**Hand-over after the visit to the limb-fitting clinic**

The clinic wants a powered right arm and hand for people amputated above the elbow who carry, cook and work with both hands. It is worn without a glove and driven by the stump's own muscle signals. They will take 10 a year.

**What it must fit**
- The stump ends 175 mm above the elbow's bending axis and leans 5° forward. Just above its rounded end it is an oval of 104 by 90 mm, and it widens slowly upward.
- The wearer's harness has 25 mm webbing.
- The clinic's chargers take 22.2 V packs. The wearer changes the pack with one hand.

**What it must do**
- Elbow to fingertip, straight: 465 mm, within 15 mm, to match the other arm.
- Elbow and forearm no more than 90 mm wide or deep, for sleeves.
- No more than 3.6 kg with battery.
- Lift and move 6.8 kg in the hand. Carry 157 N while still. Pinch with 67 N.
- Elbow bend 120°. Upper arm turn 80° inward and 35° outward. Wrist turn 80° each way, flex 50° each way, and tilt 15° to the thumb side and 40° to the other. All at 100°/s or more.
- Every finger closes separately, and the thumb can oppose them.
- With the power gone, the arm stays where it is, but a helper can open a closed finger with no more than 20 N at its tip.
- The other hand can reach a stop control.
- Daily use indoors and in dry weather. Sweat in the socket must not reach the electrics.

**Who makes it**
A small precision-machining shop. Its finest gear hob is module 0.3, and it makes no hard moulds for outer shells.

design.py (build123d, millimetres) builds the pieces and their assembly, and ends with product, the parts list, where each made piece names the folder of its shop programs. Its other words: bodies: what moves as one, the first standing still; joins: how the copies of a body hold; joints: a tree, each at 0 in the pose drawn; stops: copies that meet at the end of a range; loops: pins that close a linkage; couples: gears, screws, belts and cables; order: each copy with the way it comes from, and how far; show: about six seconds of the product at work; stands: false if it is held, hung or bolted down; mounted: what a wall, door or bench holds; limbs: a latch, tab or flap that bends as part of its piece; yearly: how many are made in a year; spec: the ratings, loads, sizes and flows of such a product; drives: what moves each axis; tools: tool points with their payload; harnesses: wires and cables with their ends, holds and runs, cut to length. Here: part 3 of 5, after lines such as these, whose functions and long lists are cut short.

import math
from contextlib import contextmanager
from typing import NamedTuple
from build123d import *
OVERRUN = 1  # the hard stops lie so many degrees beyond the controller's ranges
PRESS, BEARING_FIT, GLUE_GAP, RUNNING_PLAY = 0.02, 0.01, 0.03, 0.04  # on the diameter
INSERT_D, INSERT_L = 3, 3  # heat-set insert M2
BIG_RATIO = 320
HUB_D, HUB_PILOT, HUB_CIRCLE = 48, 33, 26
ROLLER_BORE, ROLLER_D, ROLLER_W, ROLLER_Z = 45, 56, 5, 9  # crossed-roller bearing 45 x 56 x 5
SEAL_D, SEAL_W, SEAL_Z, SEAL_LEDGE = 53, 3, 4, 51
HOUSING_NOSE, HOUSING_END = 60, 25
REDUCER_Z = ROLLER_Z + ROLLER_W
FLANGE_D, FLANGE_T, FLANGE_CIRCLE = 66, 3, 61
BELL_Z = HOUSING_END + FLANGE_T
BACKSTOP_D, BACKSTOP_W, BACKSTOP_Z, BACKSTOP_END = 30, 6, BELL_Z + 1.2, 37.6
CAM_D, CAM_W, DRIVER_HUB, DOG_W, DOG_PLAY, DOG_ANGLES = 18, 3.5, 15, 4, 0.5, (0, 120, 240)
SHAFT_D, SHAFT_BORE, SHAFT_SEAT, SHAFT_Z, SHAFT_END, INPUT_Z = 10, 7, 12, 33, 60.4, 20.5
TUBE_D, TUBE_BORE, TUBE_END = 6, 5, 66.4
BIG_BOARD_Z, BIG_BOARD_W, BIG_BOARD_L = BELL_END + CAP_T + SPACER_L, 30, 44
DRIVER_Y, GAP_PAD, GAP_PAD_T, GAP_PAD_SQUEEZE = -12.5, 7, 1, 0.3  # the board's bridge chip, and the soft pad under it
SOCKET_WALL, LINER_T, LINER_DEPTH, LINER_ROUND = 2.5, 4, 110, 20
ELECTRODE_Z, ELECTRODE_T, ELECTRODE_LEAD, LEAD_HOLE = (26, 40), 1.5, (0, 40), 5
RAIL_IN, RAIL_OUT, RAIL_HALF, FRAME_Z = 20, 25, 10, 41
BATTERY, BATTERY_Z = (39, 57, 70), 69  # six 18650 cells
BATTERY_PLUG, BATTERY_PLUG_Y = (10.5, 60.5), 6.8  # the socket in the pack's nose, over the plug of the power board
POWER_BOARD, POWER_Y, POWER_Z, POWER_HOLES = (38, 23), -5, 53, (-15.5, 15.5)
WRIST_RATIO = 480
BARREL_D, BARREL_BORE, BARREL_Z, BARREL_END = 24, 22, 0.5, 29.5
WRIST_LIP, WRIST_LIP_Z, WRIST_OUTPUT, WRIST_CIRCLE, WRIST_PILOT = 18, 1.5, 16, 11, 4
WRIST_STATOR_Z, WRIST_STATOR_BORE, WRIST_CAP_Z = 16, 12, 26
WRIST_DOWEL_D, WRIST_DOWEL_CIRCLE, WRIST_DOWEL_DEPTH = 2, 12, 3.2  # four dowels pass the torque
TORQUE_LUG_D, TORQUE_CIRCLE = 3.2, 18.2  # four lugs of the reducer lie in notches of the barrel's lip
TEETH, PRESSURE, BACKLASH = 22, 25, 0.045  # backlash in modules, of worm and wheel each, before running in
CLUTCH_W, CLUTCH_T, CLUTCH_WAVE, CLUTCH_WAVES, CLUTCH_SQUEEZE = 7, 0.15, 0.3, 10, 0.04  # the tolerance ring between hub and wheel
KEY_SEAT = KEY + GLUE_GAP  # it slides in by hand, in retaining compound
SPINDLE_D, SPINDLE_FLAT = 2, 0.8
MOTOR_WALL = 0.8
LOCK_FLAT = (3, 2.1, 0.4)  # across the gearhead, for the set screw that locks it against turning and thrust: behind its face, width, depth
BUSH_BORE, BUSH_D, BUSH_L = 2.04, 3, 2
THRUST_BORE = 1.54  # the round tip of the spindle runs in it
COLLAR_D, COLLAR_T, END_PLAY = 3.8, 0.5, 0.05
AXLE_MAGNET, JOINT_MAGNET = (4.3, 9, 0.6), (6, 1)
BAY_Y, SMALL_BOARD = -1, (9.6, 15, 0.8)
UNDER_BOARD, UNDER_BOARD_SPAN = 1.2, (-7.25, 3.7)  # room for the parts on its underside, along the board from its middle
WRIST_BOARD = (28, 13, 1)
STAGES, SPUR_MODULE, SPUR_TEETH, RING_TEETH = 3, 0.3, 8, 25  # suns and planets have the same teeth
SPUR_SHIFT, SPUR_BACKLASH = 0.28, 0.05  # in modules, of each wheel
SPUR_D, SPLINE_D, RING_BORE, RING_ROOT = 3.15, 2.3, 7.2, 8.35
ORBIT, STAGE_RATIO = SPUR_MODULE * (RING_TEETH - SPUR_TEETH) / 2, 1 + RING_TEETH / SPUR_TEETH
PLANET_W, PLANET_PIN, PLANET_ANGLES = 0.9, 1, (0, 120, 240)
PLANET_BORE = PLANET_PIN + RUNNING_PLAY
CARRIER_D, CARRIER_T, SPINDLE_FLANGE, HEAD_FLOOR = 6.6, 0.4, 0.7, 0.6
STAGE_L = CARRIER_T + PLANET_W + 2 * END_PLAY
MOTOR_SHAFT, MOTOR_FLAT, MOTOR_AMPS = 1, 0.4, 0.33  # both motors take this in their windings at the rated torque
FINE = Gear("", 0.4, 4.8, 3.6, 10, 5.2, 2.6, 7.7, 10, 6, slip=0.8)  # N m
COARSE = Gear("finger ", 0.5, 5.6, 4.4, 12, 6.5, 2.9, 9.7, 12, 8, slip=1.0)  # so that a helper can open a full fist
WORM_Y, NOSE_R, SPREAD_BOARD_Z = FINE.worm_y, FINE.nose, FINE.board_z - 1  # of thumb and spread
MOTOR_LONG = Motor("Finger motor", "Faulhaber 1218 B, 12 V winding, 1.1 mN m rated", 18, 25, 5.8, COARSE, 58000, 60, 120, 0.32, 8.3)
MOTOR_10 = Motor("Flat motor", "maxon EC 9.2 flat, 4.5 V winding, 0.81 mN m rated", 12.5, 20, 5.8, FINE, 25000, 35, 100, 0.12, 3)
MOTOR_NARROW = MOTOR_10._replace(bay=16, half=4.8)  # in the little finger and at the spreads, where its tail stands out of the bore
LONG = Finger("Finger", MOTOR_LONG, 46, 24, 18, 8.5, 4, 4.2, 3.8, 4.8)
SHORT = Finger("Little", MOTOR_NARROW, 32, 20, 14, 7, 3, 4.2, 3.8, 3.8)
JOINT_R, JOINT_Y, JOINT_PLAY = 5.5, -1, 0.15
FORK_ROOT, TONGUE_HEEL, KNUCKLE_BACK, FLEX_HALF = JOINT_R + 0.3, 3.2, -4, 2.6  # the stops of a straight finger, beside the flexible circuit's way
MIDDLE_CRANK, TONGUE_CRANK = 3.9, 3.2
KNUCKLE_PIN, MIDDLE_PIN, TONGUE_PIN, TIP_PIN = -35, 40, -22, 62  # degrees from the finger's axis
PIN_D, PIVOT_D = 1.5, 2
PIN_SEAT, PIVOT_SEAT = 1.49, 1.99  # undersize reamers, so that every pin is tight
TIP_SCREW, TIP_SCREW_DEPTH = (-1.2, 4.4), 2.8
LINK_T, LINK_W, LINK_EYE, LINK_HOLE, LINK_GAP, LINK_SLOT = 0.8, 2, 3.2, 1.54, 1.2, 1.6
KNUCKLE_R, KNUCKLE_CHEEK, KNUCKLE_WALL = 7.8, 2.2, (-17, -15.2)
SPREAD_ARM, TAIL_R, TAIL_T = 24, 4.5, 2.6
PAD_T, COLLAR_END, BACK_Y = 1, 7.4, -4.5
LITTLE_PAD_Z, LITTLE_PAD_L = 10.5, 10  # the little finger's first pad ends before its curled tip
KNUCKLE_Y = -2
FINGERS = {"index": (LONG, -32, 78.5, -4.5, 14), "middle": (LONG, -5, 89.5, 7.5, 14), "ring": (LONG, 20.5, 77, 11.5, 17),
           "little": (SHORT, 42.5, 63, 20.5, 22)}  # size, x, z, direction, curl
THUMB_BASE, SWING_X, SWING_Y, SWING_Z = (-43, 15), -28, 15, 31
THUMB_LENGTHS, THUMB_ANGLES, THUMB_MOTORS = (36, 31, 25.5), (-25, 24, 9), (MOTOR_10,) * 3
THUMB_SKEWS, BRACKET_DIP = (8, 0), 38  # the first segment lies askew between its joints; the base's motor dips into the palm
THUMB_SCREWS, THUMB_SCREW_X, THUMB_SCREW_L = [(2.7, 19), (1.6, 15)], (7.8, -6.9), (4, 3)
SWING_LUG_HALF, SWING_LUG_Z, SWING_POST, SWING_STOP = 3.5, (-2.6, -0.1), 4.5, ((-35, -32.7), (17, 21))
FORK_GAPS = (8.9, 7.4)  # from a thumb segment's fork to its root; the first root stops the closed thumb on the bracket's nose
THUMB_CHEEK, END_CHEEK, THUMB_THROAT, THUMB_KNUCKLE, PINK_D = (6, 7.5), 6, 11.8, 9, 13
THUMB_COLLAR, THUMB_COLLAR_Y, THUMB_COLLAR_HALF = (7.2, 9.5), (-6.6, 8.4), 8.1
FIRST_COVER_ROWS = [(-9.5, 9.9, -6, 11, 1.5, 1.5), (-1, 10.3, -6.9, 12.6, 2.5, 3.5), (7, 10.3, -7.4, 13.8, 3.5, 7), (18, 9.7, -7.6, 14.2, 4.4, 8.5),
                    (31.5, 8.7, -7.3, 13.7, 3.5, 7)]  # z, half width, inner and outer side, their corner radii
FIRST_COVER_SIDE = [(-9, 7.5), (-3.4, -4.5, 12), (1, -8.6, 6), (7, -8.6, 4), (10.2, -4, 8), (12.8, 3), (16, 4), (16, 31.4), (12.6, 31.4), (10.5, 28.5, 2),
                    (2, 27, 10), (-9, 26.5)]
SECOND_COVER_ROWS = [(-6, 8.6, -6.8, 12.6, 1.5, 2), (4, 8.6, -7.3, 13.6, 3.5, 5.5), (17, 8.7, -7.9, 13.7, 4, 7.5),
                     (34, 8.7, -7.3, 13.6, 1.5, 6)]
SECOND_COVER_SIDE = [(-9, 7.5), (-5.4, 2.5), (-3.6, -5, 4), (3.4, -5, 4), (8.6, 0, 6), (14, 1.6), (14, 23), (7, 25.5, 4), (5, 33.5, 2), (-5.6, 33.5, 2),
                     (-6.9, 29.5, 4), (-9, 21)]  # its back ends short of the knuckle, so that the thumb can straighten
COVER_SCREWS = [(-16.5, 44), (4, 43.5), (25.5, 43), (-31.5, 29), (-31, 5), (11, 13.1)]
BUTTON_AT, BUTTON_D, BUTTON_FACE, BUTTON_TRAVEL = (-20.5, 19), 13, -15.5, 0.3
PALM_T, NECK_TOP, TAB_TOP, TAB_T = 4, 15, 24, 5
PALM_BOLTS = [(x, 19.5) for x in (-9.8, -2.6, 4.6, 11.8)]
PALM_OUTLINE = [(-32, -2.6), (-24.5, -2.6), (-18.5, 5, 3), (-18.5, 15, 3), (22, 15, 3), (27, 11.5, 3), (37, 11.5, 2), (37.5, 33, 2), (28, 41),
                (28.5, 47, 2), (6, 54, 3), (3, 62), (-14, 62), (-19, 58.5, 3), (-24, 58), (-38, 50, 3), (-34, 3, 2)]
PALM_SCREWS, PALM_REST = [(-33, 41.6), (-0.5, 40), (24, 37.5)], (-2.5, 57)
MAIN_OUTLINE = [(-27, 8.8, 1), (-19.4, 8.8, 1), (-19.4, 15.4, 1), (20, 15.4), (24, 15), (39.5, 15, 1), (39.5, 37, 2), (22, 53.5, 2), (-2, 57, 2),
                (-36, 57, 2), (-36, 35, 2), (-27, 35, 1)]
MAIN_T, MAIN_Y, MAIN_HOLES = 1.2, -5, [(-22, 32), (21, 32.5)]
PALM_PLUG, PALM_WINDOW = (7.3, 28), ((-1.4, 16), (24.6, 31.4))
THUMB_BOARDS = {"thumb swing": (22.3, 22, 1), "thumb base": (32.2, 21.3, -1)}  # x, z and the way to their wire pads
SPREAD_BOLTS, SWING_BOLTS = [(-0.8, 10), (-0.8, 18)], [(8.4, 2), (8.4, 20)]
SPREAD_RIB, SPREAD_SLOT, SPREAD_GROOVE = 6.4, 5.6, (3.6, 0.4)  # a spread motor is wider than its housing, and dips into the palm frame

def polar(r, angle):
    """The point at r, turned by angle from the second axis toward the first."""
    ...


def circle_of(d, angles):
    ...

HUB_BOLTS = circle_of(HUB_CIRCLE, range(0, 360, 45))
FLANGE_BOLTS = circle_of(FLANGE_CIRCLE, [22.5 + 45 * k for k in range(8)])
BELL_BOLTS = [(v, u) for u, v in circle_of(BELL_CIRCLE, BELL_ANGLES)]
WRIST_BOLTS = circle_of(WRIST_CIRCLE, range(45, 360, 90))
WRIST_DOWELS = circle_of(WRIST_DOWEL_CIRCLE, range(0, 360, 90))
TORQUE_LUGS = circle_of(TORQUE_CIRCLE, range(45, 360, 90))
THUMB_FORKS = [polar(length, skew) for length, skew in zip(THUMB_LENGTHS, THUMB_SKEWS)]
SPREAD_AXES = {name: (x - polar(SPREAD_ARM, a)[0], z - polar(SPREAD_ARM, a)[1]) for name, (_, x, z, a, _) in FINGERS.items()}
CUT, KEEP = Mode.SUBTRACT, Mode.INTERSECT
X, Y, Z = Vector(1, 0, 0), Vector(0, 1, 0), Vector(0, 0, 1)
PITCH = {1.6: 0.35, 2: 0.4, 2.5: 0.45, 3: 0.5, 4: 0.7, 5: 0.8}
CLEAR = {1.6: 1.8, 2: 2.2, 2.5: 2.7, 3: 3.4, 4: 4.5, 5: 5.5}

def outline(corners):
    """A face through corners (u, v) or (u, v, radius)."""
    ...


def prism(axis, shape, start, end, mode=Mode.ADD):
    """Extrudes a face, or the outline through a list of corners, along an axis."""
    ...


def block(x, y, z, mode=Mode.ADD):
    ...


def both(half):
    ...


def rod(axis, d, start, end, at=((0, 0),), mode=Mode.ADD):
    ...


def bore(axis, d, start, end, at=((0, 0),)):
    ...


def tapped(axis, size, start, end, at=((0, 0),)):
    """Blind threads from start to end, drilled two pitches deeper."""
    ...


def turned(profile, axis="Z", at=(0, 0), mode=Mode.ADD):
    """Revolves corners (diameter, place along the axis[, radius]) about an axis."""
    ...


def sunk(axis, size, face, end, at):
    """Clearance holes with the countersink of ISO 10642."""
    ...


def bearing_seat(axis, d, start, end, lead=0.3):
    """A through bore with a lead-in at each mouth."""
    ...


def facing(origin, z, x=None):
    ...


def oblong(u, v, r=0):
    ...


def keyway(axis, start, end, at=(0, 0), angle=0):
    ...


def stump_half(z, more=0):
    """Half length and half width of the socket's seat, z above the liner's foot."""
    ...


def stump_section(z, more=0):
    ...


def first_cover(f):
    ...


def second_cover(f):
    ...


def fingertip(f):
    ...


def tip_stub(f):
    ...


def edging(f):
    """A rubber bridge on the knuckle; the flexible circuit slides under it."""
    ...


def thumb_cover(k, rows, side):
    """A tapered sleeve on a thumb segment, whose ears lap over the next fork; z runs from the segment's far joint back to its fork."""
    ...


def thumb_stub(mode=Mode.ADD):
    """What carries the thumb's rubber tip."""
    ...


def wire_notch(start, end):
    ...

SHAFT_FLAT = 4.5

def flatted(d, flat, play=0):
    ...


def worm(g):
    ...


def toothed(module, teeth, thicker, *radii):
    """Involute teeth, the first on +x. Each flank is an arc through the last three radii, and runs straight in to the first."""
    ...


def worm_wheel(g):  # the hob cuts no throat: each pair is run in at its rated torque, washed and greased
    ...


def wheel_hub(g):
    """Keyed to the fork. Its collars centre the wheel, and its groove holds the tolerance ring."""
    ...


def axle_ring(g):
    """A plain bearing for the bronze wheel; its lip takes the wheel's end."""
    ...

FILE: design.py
def thrust_plate_profile(g):
    thickness, d, flange = g.motor_z - g.worm_half - END_PLAY, g.chamber - GLUE_GAP, g.motor_d - GLUE_GAP
    return [(BUSH_BORE, -HEAD_FLOOR), (flange, -HEAD_FLOOR), (flange, -0.3), (flange - 0.6, 0), (d, 0), (d, thickness - 0.6),
            (d - 0.6, thickness - 0.3), (COLLAR_D, thickness - 0.3), (COLLAR_D, thickness), (BUSH_BORE, thickness)]


def thrust_plate(g):
    """The gearhead's floor: it is the spindle's inner bearing, and leads the worm's thrust into the locked ring gear, past the planets."""
    with BuildPart() as part:
        turned(thrust_plate_profile(g))
    return part.part


def make_worm():
    return worm(FINE)


def make_finger_worm():
    return worm(COARSE)


def make_worm_wheel():
    return worm_wheel(FINE)


def make_finger_worm_wheel():
    return worm_wheel(COARSE)


def make_wheel_hub():
    return wheel_hub(FINE)


def make_finger_wheel_hub():
    return wheel_hub(COARSE)


def make_axle_ring():
    return axle_ring(FINE)


def make_finger_axle_ring():
    return axle_ring(COARSE)


def make_thrust_plate():
    return thrust_plate(FINE)


def make_finger_thrust_plate():
    return thrust_plate(COARSE)


SHIFTED = 2 * SPUR_SHIFT * math.tan(math.radians(PRESSURE))  # what the shift adds to a tooth, in modules


def spur_section(play=0):
    """The teeth of suns and planets."""
    pitch, tip = SPUR_MODULE * SPUR_TEETH / 2, SPUR_D / 2
    root, base = pitch + SPUR_MODULE * (SPUR_SHIFT - 1.25) + play, pitch * math.cos(math.radians(PRESSURE))
    return toothed(SPUR_MODULE, SPUR_TEETH, SPUR_MODULE * (SHIFTED - SPUR_BACKLASH) + 2 * play, root, base, (base + tip) / 2, tip)


def spline_section():
    """The carrier's hole, for a sun whose teeth are turned down."""
    with BuildSketch(mode=Mode.PRIVATE) as section:
        add(spur_section(GLUE_GAP / 2))
        Circle((SPLINE_D + GLUE_GAP) / 2, mode=KEEP)
    return section.sketch.face()


def ring_section():
    return toothed(SPUR_MODULE, RING_TEETH, SPUR_MODULE * (SHIFTED + SPUR_BACKLASH), RING_BORE / 2, (RING_BORE + RING_ROOT) / 4, RING_ROOT / 2)


def ring_gear(g):
    """The gearhead's case. The thrust plate closes one end and the motor the other."""
    with BuildPart() as part:
        rod("Z", g.motor_d - GLUE_GAP, *g.ring_z)
        prism("Z", ring_section(), *g.ring_z, CUT)
        block(both(g.motor_d), (-g.motor_d, LOCK_FLAT[2] - g.motor_d / 2), [g.screw_z + z for z in both(LOCK_FLAT[1] / 2)], CUT)
    return part.part


def planet_pins(face):
    rod("Z", PLANET_PIN, face, face + PLANET_W, circle_of(2 * ORBIT, [90 - angle for angle in PLANET_ANGLES]))


def spindle_profile(g, flange):
    """flange: where it begins and ends."""
    tip, seat, start = THRUST_BORE - RUNNING_PLAY, SPINDLE_D - GLUE_GAP, -g.worm_half - BUSH_L
    return [(0, start), (tip - 0.6, start), (tip, start + 0.3), (tip, 0.2 - g.worm_half), (seat, 0.5 - g.worm_half), (seat, g.worm_half - 0.1),
            (SPINDLE_D, g.worm_half), (SPINDLE_D, flange[0]), (CARRIER_D, flange[0]), (CARRIER_D, flange[1]), (0, flange[1])]


def spindle(g):
    """The worm's shaft; its flange is the carrier of the last stage."""
    with BuildPart() as part:
        turned(spindle_profile(g, (g.carrier_z - SPINDLE_FLANGE, g.carrier_z)))
        block((SPINDLE_FLAT - GLUE_GAP / 2, SPINDLE_D), both(SPINDLE_D), both(g.worm_half), CUT)
        planet_pins(g.carrier_z)
    return part.part


def make_ring_gear():
    return ring_gear(FINE)


def make_finger_ring_gear():
    return ring_gear(COARSE)


def make_spindle():
    return spindle(FINE)


def make_finger_spindle():
    return spindle(COARSE)


def make_carrier():
    """It floats on its three planets, and turns the sun of the next stage."""
    with BuildPart() as part:
        rod("Z", CARRIER_D, -CARRIER_T, 0)
        prism("Z", spline_section(), -CARRIER_T, 0, CUT)
        planet_pins(0)
    return part.part


SUN_PROFILE = [(0, END_PLAY - STAGE_L), (SPUR_D, END_PLAY - STAGE_L), (SPUR_D, -CARRIER_T), (SPLINE_D, -CARRIER_T), (SPLINE_D, 0), (0, 0)]


def make_sun():
    """Turned down, its teeth go on through the carrier as a spline."""
    with BuildPart() as part:
        prism("Z", spur_section(), END_PLAY - STAGE_L, 0)
        turned(oblong((SPLINE_D, CARRIER_D), (-CARRIER_T, 0)), mode=CUT)
    return part.part


def make_planet():
    with BuildPart() as part:
        prism("Z", spur_section(), 0, PLANET_W)
        bore("Z", PLANET_BORE, 0, PLANET_W)
    return part.part


def make_motor_pinion():
    with BuildPart() as part:
        prism("Z", spur_section(), 0, PLANET_W)
        prism("Z", flatted(MOTOR_SHAFT, MOTOR_FLAT, GLUE_GAP / 2), 0, PLANET_W, CUT)
    return part.part


def nose_outline(motor):
    """The side view (y, z) of a housing round wheel and worm, from the board's side to the motor's."""
    g = motor.gear
    over = g.worm_y + g.worm_tip / 2 + 1
    return [(-g.nose, g.nose, g.nose), (-g.nose, -g.nose, g.nose), (over - 1.4, -g.nose, 1), (over, 2 - g.nose, 1), (over, 1.5, 3),
            (motor.belly, g.motor_z - 0.8, 1)]


def worm_room(motor, end):
    """Seats of the wheel's bearings, the worm, its thrust bush and plate, gearhead and motor, and the gearhead's set screw."""
    g = motor.gear
    bearing_seat("X", g.seat, *both(motor.half))
    at = [(0, g.worm_y)]
    bore("Z", motor.d, g.motor_z, end, at)
    bore("Z", g.chamber, -g.worm_half - END_PLAY - COLLAR_T, g.motor_z, at)
    bore("Z", BUSH_D, -g.nose, 0, at)
    bore("Y", 2, -4, g.worm_y, [(0, g.screw_z)])


def board_room(motor):
    """The parts under a board lie here, in thermal adhesive."""
    block(both(motor.half), (BAY_Y, BAY_Y + UNDER_BOARD), [motor.gear.board_z + z for z in UNDER_BOARD_SPAN], CUT)


def make_spread_housing():
    m, (front, back) = MOTOR_NARROW, (SPREAD_BOARD_Z + z for z in UNDER_BOARD_SPAN)
    rib, slot = ([WORM_Y + y for y in both(width / 2)] for width in (SPREAD_RIB, SPREAD_SLOT))
    start = m.gear.motor_z - MOTOR_WALL
    with BuildPart() as part:
        prism("X", nose_outline(m) + [(m.belly, m.mouth), (0, m.mouth), (0, NOSE_R)], *both(m.half))
        prism("X", oblong((-3.2, 2), (0, m.mouth), 1), *both(m.half))
        prism("X", [(rib[0], start, 2), (rib[1], start), (rib[1], m.mouth), (rib[0], m.mouth)], -m.sleeve, -m.half)
        for z in ((front - 1, front), (back, m.mouth)):  # ribs under the board
            block((-m.sleeve - UNDER_BOARD, -m.sleeve), (WORM_Y - 1.8, rib[1]), z)
        worm_room(m, m.mouth)
        bore("X", CLEAR[2], *both(m.half), SPREAD_BOLTS)
        block((-m.half, 1.3 - m.half), (-4, 1.4), (7.4, m.mouth), CUT)
        prism("X", oblong(slot, (start, m.mouth + 2), 1.55), m.half - MOTOR_WALL, m.half, CUT)
    return part.part


def make_swing_housing():
    m = MOTOR_10
    with BuildPart() as part:
        motor_block(m, m.mouth)
        block(both(m.half), (WORM_Y, SWING_Y), (-1, m.mouth))
        block((m.half, m.half + 4.9), (SWING_Y - 4, SWING_Y), (-1, m.mouth - 2))
        worm_room(m, m.mouth)
        bore("Y", CLEAR[2.5], SWING_Y - 4, SWING_Y, SWING_BOLTS)
    return part.part


def motor_block(motor, end):
    """Nose and motor sleeve of a worm joint."""
    prism("X", nose_outline(motor) + [(WORM_Y + motor.half, end), (0, end), (0, NOSE_R)], *both(motor.half))
    block(both(motor.half), (BAY_Y, 0), (0, end))


SWING_AXIS = Rot(-BRACKET_DIP, 0, 0) * Pos(0, -THUMB_BASE[1], SWING_X - THUMB_BASE[0])  # in the thumb's bracket, from its foot up along y
BRACKET_TOP, BRACKET_ROUND, BUSH_DEPTH = SWING_Z - MOTOR_10.half - 0.2, 17.5, 3.7


def make_thumb_bracket():
    """The base's worm lies above its wheel and the motor dips into the palm, so that the cap stands free."""
    m, dip = MOTOR_10, math.radians(BRACKET_DIP)
    upright = lambda beside, up: tuple((SWING_AXIS * Pos(0, up, beside)).position)[1:]
    root = lambda beside, y: (y, (SWING_X - THUMB_BASE[0] + beside - y * math.sin(dip)) / math.cos(dip), 3.1)
    post = [upright(-SWING_POST, BRACKET_TOP), (*upright(SWING_POST, BRACKET_TOP), 1), root(SWING_POST, m.belly)]
    foot = [((m.mouth * math.sin(dip) - THUMB_BASE[1]) / math.cos(dip), m.mouth), (*upright(-SWING_LUG_HALF, 0), 1), root(-SWING_LUG_HALF, 0)]
    with BuildPart() as seat:
        turned([(0, 0), (BUSH_D, 0), (BUSH_D, BUSH_DEPTH - 0.3 * BUSH_D), (0, BUSH_DEPTH)], "Y")
    with BuildPart() as corners:  # the tail is round, to pass the gimbal
        block(both(m.half), (WORM_Y, m.belly), (BRACKET_ROUND, m.mouth))
        bore("Z", 2 * m.half, BRACKET_ROUND, m.mouth, [(0, WORM_Y)])
    with BuildPart() as part:
        prism("X", nose_outline(m)[:-1] + post + [(m.belly, m.mouth)] + foot + [(0, NOSE_R)], *both(m.half))
        add(corners.part, mode=CUT)
        worm_room(m, m.mouth)
        prism("X", oblong((WORM_Y - 3.2, WORM_Y), (m.tail - 3, m.mouth + 3), 1.55), 0, m.half, CUT)  # motor leads
        with Locations(SWING_AXIS * facing((0, BRACKET_TOP, 0), Y, X)):
            Box(KEY_SEAT, KEY_SEAT, BRACKET_TOP, mode=CUT)
        add(SWING_AXIS * seat.part, mode=CUT)
    return part.part


def thumb_segment(k):
    """The origin lies on the far joint, which this segment's motor drives."""
    m, (y, z) = THUMB_MOTORS[k + 1], THUMB_FORKS[k]
    end = z - FORK_GAPS[k]
    with BuildSketch() as cheek:
        with Locations((y, z)):
            Circle(NOSE_R)
        add(outline([(BAY_Y, end - 5), (NOSE_R, end - 5), (NOSE_R, end + 1), (y + 4.2, z - 4.5), (y, z), (y - 6, z - 1.5), (BAY_Y, end)] if y else
                    [(BAY_Y, end - 5), (NOSE_R, end - 5), (NOSE_R, z), (-5, z - 3.6), (BAY_Y, end - 1.4)]))
    with BuildPart() as part:
        motor_block(m, end)
        if k == 0:
            prism("X", [(2, -NOSE_R), (m.belly, -THUMB_KNUCKLE, 4), (m.belly, NOSE_R), (2, NOSE_R)], *both(m.half))  # the bright knuckle
        prism("Z", [(-m.half, -10), (m.half, -10), (m.half, m.belly, m.half), (-m.half, m.belly, m.half)], -10, end, KEEP)
        block(both(THUMB_CHEEK[0]), (BAY_Y, NOSE_R), (end - 5, end))
        for side in both(1):
            prism("X", cheek.sketch.face(), side * THUMB_CHEEK[0], side * THUMB_CHEEK[1])
        if k == 0:
            block((1.6, m.half), (BAY_Y - 2, BAY_Y), (end - 3, end))  # the stop
            bore("X", 1.6, m.half, 0, THUMB_SCREWS[:1])
        else:
            tapped("X", 1.6, -m.half, 2.5 - m.half, THUMB_SCREWS[1:])
        worm_room(m, z)
        bore("Z", BUSH_D, -THUMB_KNUCKLE, 0, [(0, WORM_Y)])
        board_room(m)
        prism("Y", oblong(both(1.6), (min(end - 2.8, m.tail - 2.4), z), 1.5), -4, WORM_Y, CUT)  # motor leads
        keyway("X", -10, 10, (y, z))
    return part.part


def make_thumb_end():
    """A fork that widens into the bright collar under the tip."""
    (inner, outer), low = THUMB_COLLAR_Y, THUMB_COLLAR[0]
    with BuildPart() as part:
        prism("X", [(-4.2, -4.6, 4), (3.4, -4.6, 4), (outer - 0.5, 2, 6), (outer - 0.5, low), (inner + 0.5, low)], *both(THUMB_CHEEK[1]))
        prism("Z", oblong(both(THUMB_COLLAR_HALF), THUMB_COLLAR_Y, 1.6), *THUMB_COLLAR)
        thumb_stub()
        prism("Z", oblong(both(END_CHEEK), (-3.2, 20), 2.1), low, THUMB_THROAT, CUT)
        block(both(END_CHEEK), both(10), (-10, low), CUT)
        keyway("X", -10, 10)
    return part.part


# ======================================================================== Fingers and palm
TAIL_Y = (-KNUCKLE_Y - 0.2, -KNUCKLE_Y + 2 * MOTOR_NARROW.half + 0.2)  # the gap of the knuckle's rear fork
SPREAD_PIN_Z = KNUCKLE_WALL[1] - LINK_EYE / 2 - 0.3


def knuckle(f):
    inner = f.motor.half + LINK_GAP
    half, low = inner + KNUCKLE_CHEEK, TAIL_Y[1] + TAIL_T
    tail = [(-TAIL_R, KNUCKLE_WALL[0]), (-TAIL_R, -SPREAD_ARM - TAIL_R, TAIL_R), (TAIL_R, -SPREAD_ARM - TAIL_R, TAIL_R), (TAIL_R, KNUCKLE_WALL[0])]
    with BuildPart() as part:
        prism("X", [(-KNUCKLE_R, KNUCKLE_WALL[0]), (low, KNUCKLE_WALL[0]), (low, KNUCKLE_WALL[1]), (KNUCKLE_R, KNUCKLE_WALL[1]),
                    (KNUCKLE_R, KNUCKLE_R, KNUCKLE_R), (-KNUCKLE_R, KNUCKLE_R, KNUCKLE_R)], *both(half))
        block(both(inner), (-KNUCKLE_R + 1.2, 20), (KNUCKLE_WALL[1], 10), CUT)
        block(both(inner), both(10), (KNUCKLE_BACK, 10), CUT)
        for side in both(1):
            prism("Y", oblong(sorted((side * (inner - 1.6), side * inner)), (KNUCKLE_WALL[1], 0), 0.78), -10, 0, CUT)
        prism("Y", tail, TAIL_Y[0] - TAIL_T, low)  # rear fork
        prism("X", oblong(TAIL_Y, (-40, KNUCKLE_WALL[0]), 1.5), *both(TAIL_R), CUT)
        keyway("X", *both(half))
        bore("X", PIN_SEAT, *both(half), [polar(f.crank, KNUCKLE_PIN)])
        bore("Y", PIN_D, low - 3.6, low, [(0, SPREAD_PIN_Z)])
        if f is LONG:
            keyway("Y", -5, low, (0, -SPREAD_ARM))
        else:
            bore("Y", PIVOT_SEAT, -5, low, [(0, -SPREAD_ARM)])
    return part.part


def belly_line(f):
    """The palm side of the first segment: along the motor, then up toward the middle joint."""
    return (f.motor.belly, f.motor.mouth + 0.2), (0.5, f.first - JOINT_R - 1.5)


def first_segment(f):
    m, bay_end, neck = f.motor, f.motor.gear.board_z + SMALL_BOARD[1] / 2 + 0.3, f.first - JOINT_R - 0.7
    with BuildPart() as part:
        prism("X", nose_outline(m) + list(belly_line(f)) + [(0.5, neck), (0, neck), (0, m.gear.nose)], *both(m.half))
        (belly, bend), (y, z) = belly_line(f)
        start, end = m.gear.motor_z - MOTOR_WALL, bend + (z - bend) * (belly - f.sleeve_y) / (belly - y)
        prism("X", [(f.sleeve_y, start), (belly, start, 1), (belly, bend), (f.sleeve_y, end)], *both(m.sleeve))  # round the motor, below the links
        block(both(m.half), (BAY_Y, 0), (0, neck))
        block(both(m.half), (BACK_Y, 0), (bay_end, neck))
        with BuildSketch(Plane.YZ):  # the tongue stays clear of the motor's way in
            with Locations((JOINT_Y, f.first)):
                Circle(JOINT_R)
            add(outline(oblong((BACK_Y, 0.5), (neck, f.first))))
            heel = [(0, 0), (0, JOINT_R), (-TONGUE_HEEL, FORK_ROOT), (-TONGUE_HEEL - 1, 3)]  # a push on the straight finger passes here, not through the links
            add(Pos(JOINT_Y, f.first) * Rot(0, 0, -OVERRUN) * outline(heel))
            add(outline(oblong((0.5, 10), (neck, 60))), mode=CUT)
            with Locations((JOINT_Y, f.first)):
                Circle(2.6)
        extrude(amount=f.tongue, both=True)
        prism("X", [(0.5, -COARSE.nose), (3.6, 1.3 - KNUCKLE_R), (20, 1.3 - KNUCKLE_R), (20, -10), (0.5, -10)], -10, 10, CUT)  # clears the knuckle's back
        stop = outline([(0, 0), (0, KNUCKLE_BACK), (-KNUCKLE_R, KNUCKLE_BACK), (-KNUCKLE_R, KNUCKLE_BACK + 2, 2), (0.1 - m.gear.nose, 1)])
        prism("X", Rot(0, 0, -OVERRUN) * stop, -m.half, -FLEX_HALF)  # it meets the knuckle's back when the finger is straight
        worm_room(m, f.first)
        board_room(m)
        block(both(LINK_SLOT / 2), (JOINT_Y - 3.2, 10), (f.first - 0.5, 60), CUT)
        bore("Y", 3.3, -10, m.gear.worm_y, [(0, m.mouth + 2.4)])  # motor leads
        block(both(1.5), (-10, BAY_Y - 0.8), (bay_end, m.mouth + 2.4), CUT)
        bore("X", BUSH_D, -10, 10, [(JOINT_Y, f.first)])
        y, z = polar(TONGUE_CRANK, TONGUE_PIN)
        bore("X", PIN_SEAT, -10, 10, [(JOINT_Y + y, f.first + z)])
    return part.part


def second_segment(f):
    with BuildPart() as part:
        prism("X", oblong(both(JOINT_R), (-JOINT_R, f.second + JOINT_R), JOINT_R), *both(f.motor.half))
        for z in ((-10, FORK_ROOT), (f.second - FORK_ROOT, 50)):
            block(both(f.tongue + JOINT_PLAY), both(10), z, CUT)
        block(both(1.6), (-3.2, 10), (0, f.second), CUT)  # the inner link lies here
        bore("X", PIVOT_SEAT, -10, 10, [(0, 0), (0, f.second)])
        bore("X", PIN_SEAT, -10, 10, [polar(MIDDLE_CRANK, MIDDLE_PIN)])
    return part.part


def third_segment(f):
    with BuildPart() as part:
        prism("X", [(-JOINT_R, COLLAR_END), (-JOINT_R, -JOINT_R, JOINT_R), (JOINT_R, -JOINT_R, JOINT_R), (JOINT_R, COLLAR_END)], *both(f.tongue))
        prism("Z", oblong(both(f.half - 1.5), both(JOINT_R), 2.4), JOINT_R + 0.4, COLLAR_END)
        prism("Z", tip_stub(f), COLLAR_END, f.third - 3)
        block(both(LINK_SLOT / 2), (0.3, 10), (-10, 4.6), CUT)
        bore("X", BUSH_D, -10, 10)
        bore("X", PIN_SEAT, -10, 10, [polar(f.tip_crank, TIP_PIN)])
        tapped("Y", 2, -JOINT_R, TIP_SCREW_DEPTH + 0.6 - JOINT_R, [TIP_SCREW])
    return part.part


def first_pad(f):
    (belly, bend), (y, z) = belly_line(f)
    slope = (z - bend) / (belly - y)
    start, drop = 17, 8  # clear of the knuckle when curled
    with BuildPart() as part:
        prism("X", [(belly, start), (belly + PAD_T, start, 0.6), (belly + PAD_T, bend + PAD_T * 0.55, 1.5),
                    (belly - drop + 0.6, bend + slope * drop + 0.8), (belly - drop, bend + slope * drop), (belly, bend)], *both(f.motor.half))
    return part.part


def flat_pad(f, length):
    with BuildPart() as part:
        prism("Z", oblong(both(f.motor.half), both(length / 2), 1.5), 0, PAD_T)
    return part.part


def second_pad(f):
    return flat_pad(f, f.second - 14)


def outer_span(f, curl=0, second=0):
    """From the knuckle's link pin to the middle segment's, seen from the first segment."""
    return Vector(JOINT_Y, f.first) + Vector(*polar(MIDDLE_CRANK, MIDDLE_PIN + second)) - Vector(*polar(f.crank, KNUCKLE_PIN - curl))


def inner_span(f, second=0, third=0):
    """From the first segment's link pin to the end segment's, seen from the middle segment."""
    return Vector(0, f.second) + Vector(*polar(f.tip_crank, TIP_PIN + third)) - Vector(*polar(TONGUE_CRANK, TONGUE_PIN - second))


def link(length):
    with BuildPart() as part:
        with BuildSketch():
            Rectangle(length, LINK_W, align=(Align.MIN, Align.CENTER))
            with Locations((0, 0), (length, 0)):
                Circle(LINK_EYE / 2)
                Circle(LINK_HOLE / 2, mode=CUT)
        extrude(amount=LINK_T)
    return part.part


def spread_pin(name):
    return Vector(*SPREAD_AXES[name]) + Vector(*polar(SPREAD_ARM + SPREAD_PIN_Z, FINGERS[name][3]))


def make_spread_link():
    return link((spread_pin("little") - spread_pin("ring")).length)


def palm_taps():
    """Where the spread housings and the swing housing are screwed to the palm frame."""
    (ix, iz), (rx, rz) = SPREAD_AXES["index"], SPREAD_AXES["ring"]
    return [(ix + z, iz - y) for y, z in SPREAD_BOLTS] + [(rx - y, rz - z) for y, z in SPREAD_BOLTS], [(SWING_X + z, SWING_Z + x)
            for x, z in SWING_BOLTS]

def make_palm_frame():
    lug, wall = 2 * MOTOR_NARROW.half, SPREAD_ARM + KNUCKLE_WALL[0] - 1.2
    on_finger = lambda name, corners: Pos(*SPREAD_AXES[name]) * Rot(0, 0, -FINGERS[name][3]) * outline(corners)
    with BuildPart() as part:
        prism("Y", PALM_OUTLINE, -PALM_T, 0)
        for name in FINGERS:  # room for the knuckles' rear forks
            prism("Y", on_finger(name, [(-8.5, 6), (-4.2, -5.1, 5), (4.2, -5.1, 5), (8.5, 6), (8.5, 15), (-8.5, 15)]), -PALM_T, 0, CUT)
        prism("Y", on_finger("middle", [(-6.5, wall), (-6.5, -7, 1), (2.6, -7, 2), (2.6, -11, 1), (11.5, -10, 1), (10.5, 0, 3), (6.5, wall)]), 0, lug)
        prism("Y", on_finger("little", [(-5, 5, 5), (-5, -11, 2), (5, -11, 2), (5, 5, 5)]), 0, lug)
        sides = [SWING_X + x for x in both(SWING_LUG_HALF)]
        block(sides, (0, SWING_Y + 3), SWING_LUG_Z)  # lower bearing of the thumb, and the stop of its swing
        block(SWING_STOP[0], (0, SWING_Y - MOTOR_10.half - (SWING_X - SWING_STOP[0][0]) * math.radians(OVERRUN)), SWING_STOP[1])
        rod("Y", 4.5, MAIN_Y, -PALM_T, MAIN_HOLES)
        prism("Y", oblong(*PALM_WINDOW, 1.6), -PALM_T, 0, CUT)
        prism("Y", oblong((31, 42), (15, 27), 1.6), -PALM_T, -PALM_T / 2, CUT)  # under the pins of the supply socket
        for x, z, side in THUMB_BOARDS.values():
            span = sorted(z + side * v for v in UNDER_BOARD_SPAN)
            prism("Y", oblong([x + u for u in both(SMALL_BOARD[0] / 2 + 0.8)], span, 1.6), -UNDER_BOARD, 0, CUT)
        (ix, iz), (rx, rz), along = SPREAD_AXES["index"], SPREAD_AXES["ring"], (FINE.motor_z - 1.5, MOTOR_NARROW.tail + 2.5)
        beside = [WORM_Y + y for y in both(SPREAD_GROOVE[0] / 2)]
        for x, z in (([ix + v for v in along], [iz - v for v in beside]), ([rx - v for v in beside], [rz - v for v in along])):
            prism("Y", oblong(x, z, 1.6), -SPREAD_GROOVE[1], 0, CUT)  # under the spread motors
        keyway("Y", 0, lug, SPREAD_AXES["middle"], FINGERS["middle"][3])
        bore("Y", BUSH_D, 0, lug, [SPREAD_AXES["little"]])
        bore("Z", PIVOT_SEAT, -3, 0, [(SWING_X, SWING_Y)])
        sunk("Y", 3, -PALM_T, 0, PALM_BOLTS)
        bore("Y", 2, MAIN_Y, 0, COVER_SCREWS[:-1] + PALM_SCREWS + MAIN_HOLES + palm_taps()[0])
        bore("Y", 2.5, -PALM_T, 0, palm_taps()[1])
    return part.part


def make_finger_knuckle():
    return knuckle(LONG)


def make_little_knuckle():
    return knuckle(SHORT)


def make_finger_first_segment():
    return first_segment(LONG)


def make_little_first_segment():
    return first_segment(SHORT)


def make_finger_second_segment():
    return second_segment(LONG)


def make_little_second_segment():
    return second_segment(SHORT)


def make_finger_third_segment():
    return third_segment(LONG)


def make_little_third_segment():
    return third_segment(SHORT)


def make_finger_first_cover():
    return first_cover(LONG)


def make_little_first_cover():
    return first_cover(SHORT)


def make_finger_second_cover():
    return second_cover(LONG)


def make_little_second_cover():
    return second_cover(SHORT)


def make_finger_tip():
    return fingertip(LONG)


def make_little_tip():
    return fingertip(SHORT)


def make_finger_first_pad():
    return first_pad(LONG)


def make_little_first_pad():
    return flat_pad(SHORT, LITTLE_PAD_L)


def make_finger_second_pad():
    return second_pad(LONG)


def make_little_second_pad():
    return second_pad(SHORT)


def make_finger_edging():
    return edging(LONG)


def make_little_edging():
    return edging(SHORT)


def make_finger_outer_link():
    return link(outer_span(LONG).length)


def make_little_outer_link():
    return link(outer_span(SHORT).length)


def make_finger_inner_link():
    return link(inner_span(LONG).length)


def make_little_inner_link():
    return link(inner_span(SHORT).length)


def make_thumb_first_segment():
    return thumb_segment(0)


def make_thumb_first_cover():
    return thumb_cover(0, FIRST_COVER_ROWS, FIRST_COVER_SIDE)


def make_thumb_second_segment():
    return thumb_segment(1)


def make_thumb_second_cover():
    return thumb_cover(1, SECOND_COVER_ROWS, SECOND_COVER_SIDE)


# ======================================================================== Boards, bare
BOARD_T = 1.6


def make_large_motor_board():
    with BuildPart() as part:
        prism("Z", oblong(both(BIG_BOARD_W / 2), both(BIG_BOARD_L / 2), 4), 0, BOARD_T)
        bore("Z", TUBE_D + 1, 0, BOARD_T)
        bore("Z", CLEAR[2], 0, BOARD_T, BELL_BOLTS)
    return part.part


def make_wrist_motor_board():
    with BuildPart() as part:
        prism("Z", oblong(both(WRIST_BOARD[0] / 2), both(WRIST_BOARD[1] / 2), 1), 0, WRIST_BOARD[2])
    return part.part


def make_small_motor_board():
    with BuildPart() as part:
        prism("Z", oblong(both(SMALL_BOARD[0] / 2), both(SMALL_BOARD[1] / 2), 0.5), 0, SMALL_BOARD[2])
    return part.part


def make_power_board():
    with BuildPart() as part:
        prism("Z", oblong(both(POWER_BOARD[0] / 2), both(POWER_BOARD[1] / 2), 2), 0, BOARD_T)
        bore("Z", CLEAR[2], 0, BOARD_T, [(x, 0) for x in POWER_HOLES])
    return part.part


def make_limb_controller():
    with BuildPart() as part:
        prism("Z", MAIN_OUTLINE, 0, MAIN_T)
        bore("Z", 4.8, 0, MAIN_T, COVER_SCREWS[:3])
        bore("Z", CLEAR[2], 0, MAIN_T, MAIN_HOLES)
    return part.part


# ======================================================================== Bought parts
CAP_HEAD, HEX_KEY = {2: 3.8, 2.5: 4.5, 3: 5.5, 4: 7, 5: 8.5}, {2: 1.5, 2.5: 2, 3: 2.5, 4: 3, 5: 4}


def shank(d, length):
    return [(d, 0.12 * d - length), (0.76 * d, -length), (0, -length)]


def hexagon(flats, start, end, mode=CUT):
    prism("Z", [polar(flats / math.sqrt(3), a) for a in range(30, 390, 60)], start, end, mode)


def make_cap_screw(d, length):
    with BuildPart() as part:
        turned([(0, d), (CAP_HEAD[d] - 0.15 * d, d), (CAP_HEAD[d], 0.9 * d), (CAP_HEAD[d], 0), (d, 0)] + shank(d, length))
        hexagon(HEX_KEY[d], 0.45 * d, d)
    return part.part


def make_countersunk_screw(d, length):
    with BuildPart() as part:
        turned([(0, 0), (2.24 * d, 0), (d, -0.62 * d)] + shank(d, length))
        hexagon(0.63 * d, -0.44 * d, 0)
    return part.part


def make_button_screw(d, length):
    with BuildPart() as part:
        turned([(0, 0.55 * d), (1.2 * d, 0.55 * d, d / 2), (1.9 * d, 0.1 * d), (1.9 * d, 0), (d, 0)] + shank(d, length))
        hexagon(0.63 * d, 0.2 * d, d)
    return part.part


def cross_head(d, head, height, tip):
    with BuildPart() as part:
        turned([(0, height), (0.62 * head, height), (head, 0.5 * height), (head, 0), (d, 0)] + tip)
        block(both(0.5 * d), both(0.1 * d), (0.3 * height, height), CUT)
        block(both(0.1 * d), both(0.5 * d), (0.3 * height, height), CUT)
    return part.part


def make_pan_screw(d, length):
    return cross_head(d, 2 * d, 0.8 * d, shank(d, length))


def make_tapping_screw(d, length):
    return cross_head(d, 1.9 * d, 0.83 * d, [(d, 0.8 * d - length), (0.2 * d, -length), (0, -length)])


def make_set_screw(d, length):
    with BuildPart() as part:
        turned([(0, 0), (d, 0)] + shank(d, length))
        hexagon(0.45 * d, -0.5 * d, 0)
    return part.part


def make_pin(d, length):
    with BuildPart() as part:
        turned([(0, 0), (0.8 * d, 0), (d, 0.1 * d), (d, length - 0.1 * d), (0.8 * d, length), (0, length)])
    return part.part


def make_headed_pin():
    with BuildPart() as part:
        turned([(0, 0.8), (2.8, 0.8, 0.6), (2.8, 0), (PIN_D, 0)] + shank(PIN_D, 3))
    return part.part


def make_key(d, length):
    with BuildPart() as part:
        block(both(d / 2), both(d / 2), (0, length))
        chamfer(part.edges().filter_by(Plane.XY), 0.2)
    return part.part


def make_ring(inside, outside, width):
    """A bearing ring, seal, spacer, ring magnet, stator or rotor, standing on z = 0."""
    with BuildPart() as part:
        rod("Z", outside, 0, width)
        bore("Z", inside, 0, width)
        chamfer(part.edges().filter_by(GeomType.CIRCLE), 0.15)
    return part.part


def make_driven_ring(inside, outside, width, flat):
    """A ring whose bore has a flat."""
    with BuildPart() as part:
        add(make_ring(inside, outside, width))
        block((flat, inside / 2), both(math.sqrt(inside ** 2 / 4 - flat ** 2) + 0.1), (0, width - 1))
    return part.part


def make_insert():
    with BuildPart() as part:
        rod("Z", INSERT_D, -INSERT_L, 0)
        bore("Z", 2, -INSERT_L, 0)
    return part.part


def make_magnet():
    with BuildPart() as part:
        rod("Z", JOINT_MAGNET[0], 0, JOINT_MAGNET[1])
    return part.part


def make_gap_pad():
    with BuildPart() as part:
        block(both(GAP_PAD / 2), both(GAP_PAD / 2), (0, GAP_PAD_T))
    return part.part


def make_large_reducer_case():
    with BuildPart() as part:
        turned([(SEAL_D - 1, REDUCER_Z), (ROLLER_D, REDUCER_Z), (ROLLER_D, HOUSING_END), (FLANGE_D, HOUSING_END), (FLANGE_D, BELL_Z),
                (BACKSTOP_D, BELL_Z), (BACKSTOP_D, BELL_Z + 1), (16.6, BELL_Z + 1), (16.6, 20), (SEAL_D - 1, 20)])
        bore("Z", CLEAR[2.5], HOUSING_END, BELL_Z, FLANGE_BOLTS)
        wire_notch(HOUSING_END, BELL_Z)
    return part.part


def make_large_reducer_output():
    with BuildPart() as part:
        rod("Z", HUB_D, REDUCER_Z, 19.8)
        bore("Z", 8, REDUCER_Z, 20)
        bore("Z", 3, REDUCER_Z, 20, HUB_BOLTS)
    return part.part


def make_backstop_outer():
    """The fixed ring; its neck holds the bearing of the driver."""
    neck = BACKSTOP_Z + BACKSTOP_W
    with BuildPart() as part:
        turned([(CAM_D + 0.1, BACKSTOP_Z), (BACKSTOP_D, BACKSTOP_Z), (BACKSTOP_D, neck), (21, neck), (21, BACKSTOP_END),
                (DRIVER_HUB + 0.06, BACKSTOP_END), (DRIVER_HUB + 0.06, neck), (CAM_D + 0.1, neck)])
    return part.part


def make_backstop_inner():
    """The output cam, whose spigot turns the reducer. Torque from the load wedges its rollers against the fixed ring."""
    with BuildPart() as part:
        turned([(SHAFT_BORE, INPUT_Z), (SHAFT_D - 0.6, INPUT_Z), (SHAFT_D - GLUE_GAP, INPUT_Z + 0.5), (SHAFT_D - GLUE_GAP, BACKSTOP_Z),
                (CAM_D, BACKSTOP_Z), (CAM_D, BACKSTOP_Z + CAM_W), (SHAFT_BORE, BACKSTOP_Z + CAM_W)])
        block((SHAFT_FLAT, 6), both(6), (INPUT_Z, BACKSTOP_Z - 0.6), CUT)
        for angle in DOG_ANGLES:
            prism("Z", Rot(0, 0, angle) * outline(oblong(both(DOG_W / 2 + DOG_PLAY), (5.8, CAM_D))), BACKSTOP_Z, SHAFT_Z, CUT)
    return part.part


def make_backstop_driver():
    """The input, on the rotor's shaft. Within their play its dogs push the rollers free, and then they turn the cam."""
    neck = BACKSTOP_Z + BACKSTOP_W - 0.1
    with BuildPart() as part:
        turned([(SHAFT_D, SHAFT_Z), (CAM_D, SHAFT_Z), (CAM_D, neck), (DRIVER_HUB, neck), (DRIVER_HUB, BACKSTOP_END), (SHAFT_D + 0.6, BACKSTOP_END),
                (SHAFT_D, BACKSTOP_END - 0.3)])
        block((SHAFT_FLAT, 6), both(3), (SHAFT_Z, BACKSTOP_END - 1))
        for angle in DOG_ANGLES:
            prism("Z", Rot(0, 0, angle) * outline(oblong(both(DOG_W / 2), (6, CAM_D / 2 - 0.3))), BACKSTOP_Z + 0.2, SHAFT_Z)
    return part.part


def make_wrist_reducer_case():
    with BuildPart() as part:
        turned([(WRIST_OUTPUT + 0.1, WRIST_LIP_Z), (BARREL_BORE - 0.04, WRIST_LIP_Z), (BARREL_BORE - 0.04, WRIST_STATOR_Z), (7.1, WRIST_STATOR_Z),
                (7.1, 7), (WRIST_OUTPUT + 0.1, 7)])
        rod("Z", TORQUE_LUG_D - 0.04, BARREL_Z, WRIST_LIP_Z, TORQUE_LUGS)
        bore("Z", WRIST_OUTPUT + 0.1, 0, WRIST_LIP_Z)
    return part.part


def make_wrist_reducer_output():
    with BuildPart() as part:
        rod("Z", WRIST_OUTPUT, 0, 6.9)
        rod("Z", WRIST_PILOT - 0.02, -1, 0)
        bore("Z", 2.5, 0, 6, WRIST_BOLTS)
        bore("Z", WRIST_DOWEL_D - BEARING_FIT, 0, WRIST_DOWEL_DEPTH, WRIST_DOWELS)
    return part.part


def make_motor_case(motor):
    with BuildPart() as part:
        rod("Z", motor.d - GLUE_GAP, 0, motor.length)
        bore("Z", MOTOR_SHAFT + RUNNING_PLAY, 0, 3)
    return part.part


def make_motor_shaft():
    with BuildPart() as part:
        prism("Z", flatted(MOTOR_SHAFT, MOTOR_FLAT), -PLANET_W - END_PLAY, 0)
        rod("Z", MOTOR_SHAFT, 0, 2.9)
    return part.part


CLIP_BORE, CLIP_T, CLIP_REACH = 3, 0.6, 4.6


def make_cable_clip():
    centre = [(CLIP_REACH, CLIP_T + CLIP_BORE / 2)]
    with BuildPart() as part:
        rod("Y", CLIP_BORE + 2 * CLIP_T, -2, 2, centre)
        prism("Z", [(-2, -2, 2), (CLIP_REACH - 0.5, -2), (CLIP_REACH - 0.5, 2), (-2, 2, 2)], 0, 2 * CLIP_T)
        bore("Y", CLIP_BORE, -2, 2, centre)
        bore("Z", CLEAR[2], 0, 2 * CLIP_T)
    return part.part


def make_battery():
    with BuildPart() as part:
        prism("Z", oblong(both(BATTERY[0] / 2), both(BATTERY[1] / 2), 10), 0, BATTERY[2])
        fillet(part.edges().filter_by(Plane.XY), 3.2)
        x, z = BATTERY_PLUG[0], BATTERY_PLUG[1] - BATTERY_Z
        prism("Y", oblong((x - 6.5, x + 6.5), (z - 3.6, 6), 1.5), RAIL_HALF + 0.3, 23)  # the nose, by which the pack is pulled
        block((x - 5.1, x + 5.1), (BATTERY_PLUG_Y, RAIL_HALF + 1), (z - 2.6, z + 2.6))
    return part.part


def make_stop_switch():
    with BuildPart() as part:
        turned([(0, -8), (10, -8), (10, 0), (13, 0), (13, 1.5), (9, 1.5), (9, 4, 1), (0, 4)])
    return part.part


def make_stop_switch_nut():
    with BuildPart() as part:
        hexagon(13, -4, -2, Mode.ADD)
        bore("Z", 10, -4, -2)
    return part.part


def make_tact_switch():
    with BuildPart() as part:
        block(both(3), both(3), (0, 3.5))
        bore("Z", 3.6, 1 - BUTTON_TRAVEL, 3.5)
    return part.part


def make_tact_switch_plunger():
    with BuildPart() as part:
        rod("Z", 3.5, 1, 7)
    return part.part


def make_electrode_band():
    length, width = stump_half(sum(ELECTRODE_Z) / 2, -LINER_T - ELECTRODE_T)
    with BuildPart() as part:
        loft([stump_section(z, -LINER_T - GLUE_GAP) for z in ELECTRODE_Z])
        loft([stump_section(z, -LINER_T - ELECTRODE_T) for z in ELECTRODE_Z], mode=CUT)
        for u, v in circle_of(2, range(0, 360, 45)):
            with Locations(facing((length * u, width * v, sum(ELECTRODE_Z) / 2), Z, (u / length, v / width, 0))):
                Box(1.6, 14, 12)
    return part.part


# ======================================================================== Pieces
ALLOY, STAINLESS, NYLON, RUBBER, LINK_STEEL = "aluminium 7075-T6", "stainless steel 303", "PA12", "rubber NBR", "stainless spring steel 301"
BRIGHT, GRAPHITE, SLATE, DARK_ANODISED = "aluminium", "#463a3e paint", "#6a5a60 paint", "#6a5e64 anodised aluminium"
PIECES = {}


def made(material, finish, *names):
    for name in names:
        PIECES[name] = {"folder": name.lower().replace(" ", "_"), "material": material, "finish": finish}


def bought(name, what, grams=None, finish="steel", material="steel", **more):
    PIECES[name] = {"bought": what, "finish": finish, **({"grams": grams, "material": material} if grams else {}), **more}


def female(d, spots, start, end):
    return [{"male": False, "d": d, "pitch": PITCH[d], "from": [*spot, start], "to": [*spot, end]} for spot in spots]


def sized(*names):
    return [f"{f.name} {name}" for f in (LONG, SHORT) for name in names]


made(ALLOY, BRIGHT, "Upper ring", "Elbow housing", "Output hub", "Motor bell", "Bell cap", "Upper bracket", "Elbow plate", "Forearm frame",
     "Wrist ring", "Turntable", "Turntable cap", "Deviation housing", "Gimbal", "Cone cheek",
     "Wrist cap", "Pivot washer", "Palm frame", "Spread housing", "Swing housing", "Thumb first segment", "Thumb second segment", "Thumb end",
     "Thumb bezel", *sized("first segment", "third segment"))
made(ALLOY, DARK_ANODISED, "Thumb bracket", *sized("second segment"))
made(ALLOY, "#8f8389 anodised aluminium", "Flexion housing", "Pivot boss")
made(STAINLESS, "stainless steel", "Hollow shaft", "Wrist shaft", "Wheel hub", "Finger wheel hub", "Axle ring", "Finger axle ring", *sized("knuckle"))
made("stainless steel 420", "stainless steel", "Worm", "Finger worm")
made("stainless steel 304", "stainless steel", "Wire tube", "Bearing retainer", "Socket clamp ring", "Outer shim", "Inner shim")
made(LINK_STEEL, "blackened steel", "Spread link", *sized("outer link", "inner link"))
made("bronze CuAl10", "bronze", "Worm wheel", "Finger worm wheel")
made("phosphor bronze", "bronze", "Bush", "Thrust bush", "Thrust plate", "Finger thrust plate")
made(NYLON, GRAPHITE, "Socket", "Socket cup", "Drum lid", "Forearm shell", "Forearm cover", "Battery hatch", "Back cover", "Palm shell")
made(NYLON, SLATE, "Button", "Thumb first cover", "Thumb second cover", *sized("first cover", "second cover"))
made(NYLON, "#dcd9de paint", "Upper shell")
made(NYLON, "#bdb4c2 paint", "Wrist shell back", "Wrist shell front")
made(NYLON, "#e88c94 paint", "Thumb cap")
made("foam", "white foam", "Socket liner")
made(RUBBER, "#74666b rubber", "Thumb tip", *sized("tip", "first pad", "second pad"))
made(RUBBER, "#d23c14 rubber", *sized("edging"))
made("FR4", "green", "Large motor board", "Wrist motor board", "Small motor board", "Power board", "Limb controller")
made("nitriding steel 31CrMoV9", "steel", "Ring gear", "Finger ring gear", "Spindle", "Finger spindle", "Carrier", "Sun", "Planet", "Motor pinion")

# Reducers, frameless motors, backstops, tolerance rings and lip seals are their suppliers' specials; sizes and ratings are estimates
# The reducers pass two thirds of their motors' torque; the fine worms give 6 times their gearheads' torque and the coarse ones 6.5 times.
LARGE_REDUCER = f"planetary and cycloidal reducer 56 mm, {BIG_RATIO}:1, 30 N m rated, 60 N m peak, hollow"
BACKSTOP = "two-way roller backstop 30 mm, hollow, 1 N m: fixed ring, output cam, and driver with release dogs in its own bearing"
WRIST_REDUCER = (f"planetary and cycloidal reducer 22 mm, {WRIST_RATIO}:1, 6 N m rated, 8 N m peak, 15 N m held at rest, "
                 "with output bearing and two-way backstop")
bought("Large reducer case", LARGE_REDUCER, 105)
bought("Large reducer output", LARGE_REDUCER, 50, threads=female(3, HUB_BOLTS, REDUCER_Z, 19.8))
bought("Large reducer input", LARGE_REDUCER, 7)
bought("Wrist reducer case", WRIST_REDUCER, 28)
bought("Wrist reducer output", WRIST_REDUCER, 10, threads=female(2.5, WRIST_BOLTS, 0, 6))
bought("Wrist reducer input", WRIST_REDUCER, 2)
for size, what, grams in (("Large", "frameless brushless motor 38 x 16, 24 V, 0.14 N m rated, 0.3 N m peak, 6400 rpm", (58, 22)),
                          ("Wrist", "frameless brushless motor 22 x 9.5 with Hall sensors, 24 V, 18 mN m rated, 28 mN m peak, 11700 rpm, run to 9600 rpm", (15, 5))):
    bought(f"{size} stator", what, grams[0], "copper")
    bought(f"{size} rotor", what, grams[1])
for motor in (MOTOR_LONG, MOTOR_10):
    for part, share in (("case", motor.grams), ("shaft", 0.02)):
        bought(f"{motor.name} {part}", f"brushless motor {motor.d} x {motor.length} with Hall sensors, {motor.model}, "
               f"run to {motor.rpm} rpm, with a short flatted shaft", share)
for name, what, grams in (("Roller bearing", "crossed-roller bearing 45 x 56 x 5", (13, 16)),
                          ("Idler bearing", "ball bearing 6701-2RS, 12 x 18 x 4", (1.3, 1.8)),
                          ("Backstop", BACKSTOP, (7, 23)), ("Large tail bearing", "BEARING 6800", (None, None)),
                          ("Wrist tail bearing", "BEARING 683", (None, None))):
    bought(f"{name} inner", what, grams[0])
    bought(f"{name} outer", what, grams[1])
bought("Backstop driver", BACKSTOP, 6)
for gear in (FINE, COARSE):
    bought(gear.piece("tolerance ring"), f"torque-limiting tolerance ring {gear.wheel_bore} x {CLUTCH_W}, sorted to slip at {gear.slip} N m", 0.2,
           "stainless steel", LINK_STEEL, flexible=True)
bought("Lip seal", "rotary lip seal 48 x 53 x 3", 2, "black rubber", RUBBER)
bought("Rotor magnet", "encoder ring magnet 10 x 16 x 1.5, 20 poles as the rotor", 1.3)  # the field of so fine a pitch dies out before the joint's sensor
bought("Output magnet", "encoder ring magnet 6 x 12 x 1.5, magnetised across", 1)
bought("Joint magnet", "disc magnet 6 x 1, magnetised across", 0.2)
bought("Axle magnet", "ring magnet 4.3 x 9 x 0.6, magnetised across", 0.2)
bought("Insert", f"INSERT M2x{INSERT_L}", finish="brass")
bought("Headed pin", "headed grooved pin 1.5 x 3", 0.1)
bought("Arm sleeve", "hardened dowel sleeve 5.1 x 6.5 x 10", 1)
bought("Tongue sleeve", "hardened dowel sleeve 4.2 x 6 x 6", 0.7)
bought("Cable clip", "P-clip 3 mm", 0.1, "black plastic", "PA6", flexible=True)
bought("Grommet", "grommet sleeve 2.7 x 5 x 10", 0.1, "black rubber", RUBBER)
bought("Spacer", "spacer sleeve 2.2 x 4 x 6", 0.15, "aluminium", "aluminium")
bought("Thermal pad", f"thermal gap pad {GAP_PAD} x {GAP_PAD} x {GAP_PAD_T}, 6 W/mK, insulating, self-adhesive", 0.15, "grey rubber", "silicone rubber")
bought("Battery", "quick-change lithium-ion pack 6S1P 18650, 22.2 V 2.5 Ah, 15 A, 30 A for 5 s, with protection and balancing board, thermistor "
       "and keyed XT30 socket", 295, "black plastic", "PC-ABS")  # it is charged off the arm
for name, grams, finish, male, span in (("Stop switch", 2, "red plastic", True, (0, -8)), ("Stop switch nut", 1, "steel", False, (-2, -4))):
    bought(name, "latching push switch, M10 bushing with nut, 30 V 0.5 A, with leads", grams, finish, "brass",
           threads=[{"male": male, "d": 10, "pitch": 0.75, "from": [0, 0, span[0]], "to": [0, 0, span[1]]}])
for name, grams in (("Tact switch", 0.3), ("Tact switch plunger", 0.1)):
    bought(name, "tactile switch 6 x 6 x 7, 3.5 N, surface mount, 12 V 50 mA", grams, "black plastic", "PA6")
bought("Electrode band", "EMG band, 8 electrode pairs with amplifiers and CAN output, 24 V 0.5 W", 30, "black rubber", "TPU")

STANDARD = {"Cap screw": "ISO4762 M", "Countersunk screw": "ISO10642 M", "Button screw": "ISO7380 M", "Pan screw": "ISO7045 M",
            "Set screw": "ISO4026 M", "Tapping screw": "TAPPING "}


def standard(kind, d, length):
    name = f"{kind} {d:g}x{length:g}"
    if kind == "Key":
        bought(name, f"key steel DIN 6880, {d} x {d}, stainless, hardened to 45 HRC, cut to {length}", round(d * d * length * 0.0079, 1),
               "stainless steel", "stainless steel")
    elif kind == "Pin":
        bought(name, f"dowel pin ISO 8734, {d:g} x {length:g}, stainless, hardened", round(d * d * length * 0.0062, 2), "stainless steel",
               "stainless steel 420")
    else:
        bought(name, f"{STANDARD[kind]}{d:g}x{length:g}", finish="blackened steel" if kind == "Cap screw" else "stainless steel")
    return name


# ======================================================================== Places, bodies, joints and order of assembly
PLACES, BODIES, JOINS, JOINTS, COUPLES, LOOPS, DRIVES, GROUPS, STEPS = {}, {"socket": []}, [], [], [], [], [], [], [[]]
STOPS = []
BOARDS, CLIPS = {}, {}  # by joint or by name: the copy and its place
HUB_DOWELS = {}  # by joint


def at(frame, *spot):
    return list((frame * Pos(*spot)).position)


def way(frame, direction):
    return list(((frame * Pos(direction)).position - frame.position).normalized())


def move(frame, direction, length):
    return [length * v for v in way(frame, direction)]


def copy(piece, body, place, **joins):
    """Places one copy of a piece on a body; press=other, glue=other and so on join it."""
    PLACES.setdefault(piece, []).append(place)
    name = f"{piece}-{len(PLACES[piece])}"
    BODIES.setdefault(body, []).append(name)
    JOINS.extend([name, other, kind] for kind, others in joins.items() for other in ([others] if isinstance(others, str) else others))
    return name


def put(names, source=None, travel=30, **more):
    """A step of the assembly: the copies come from the direction source."""
    STEPS[-1].append({"put": [names] if isinstance(names, str) else list(names), **({"from": source, "travel": travel} if source else {}), **more})
    return names


@contextmanager
def group(name, source=None, travel=30, **more):
    """What is put inside is built aside, and then fitted as one."""
    STEPS.append([])
    yield
    GROUPS.append({"group": name, "steps": STEPS.pop()})
    put("@" + name, source, travel, **more)


def screws(kind, d, length, body, frame, up, level, spots, travel=None, **joins):
    """Screws or pins with their origin at level along the axis of up, at spots across it. Threads in metal get medium threadlocker."""
    whole = lambda u, v: (level, u, v) if up.X else (u, level, v) if up.Y else (u, v, level)
    return put([copy(standard(kind, d, length), body, frame * facing(whole(*spot), up), **joins) for spot in spots], way(frame, up),
               travel or length + 12)


def bearing(name, place, outer_body, seat, inner_body, shaft=()):
    return [copy(f"{name} outer", outer_body, place, press=seat), copy(f"{name} inner", inner_body, place, press=shaft)]


def hinge(name, on, moves, frame, axis, travel=None, spot=(0, 0, 0), **more):
    JOINTS.append({"name": name, "type": "hinge", "on": on, "moves": moves, **more, "at": at(frame, *spot), "axis": way(frame, axis),
                   **({"range": [round(v, 2) for v in travel]} if travel else {})})
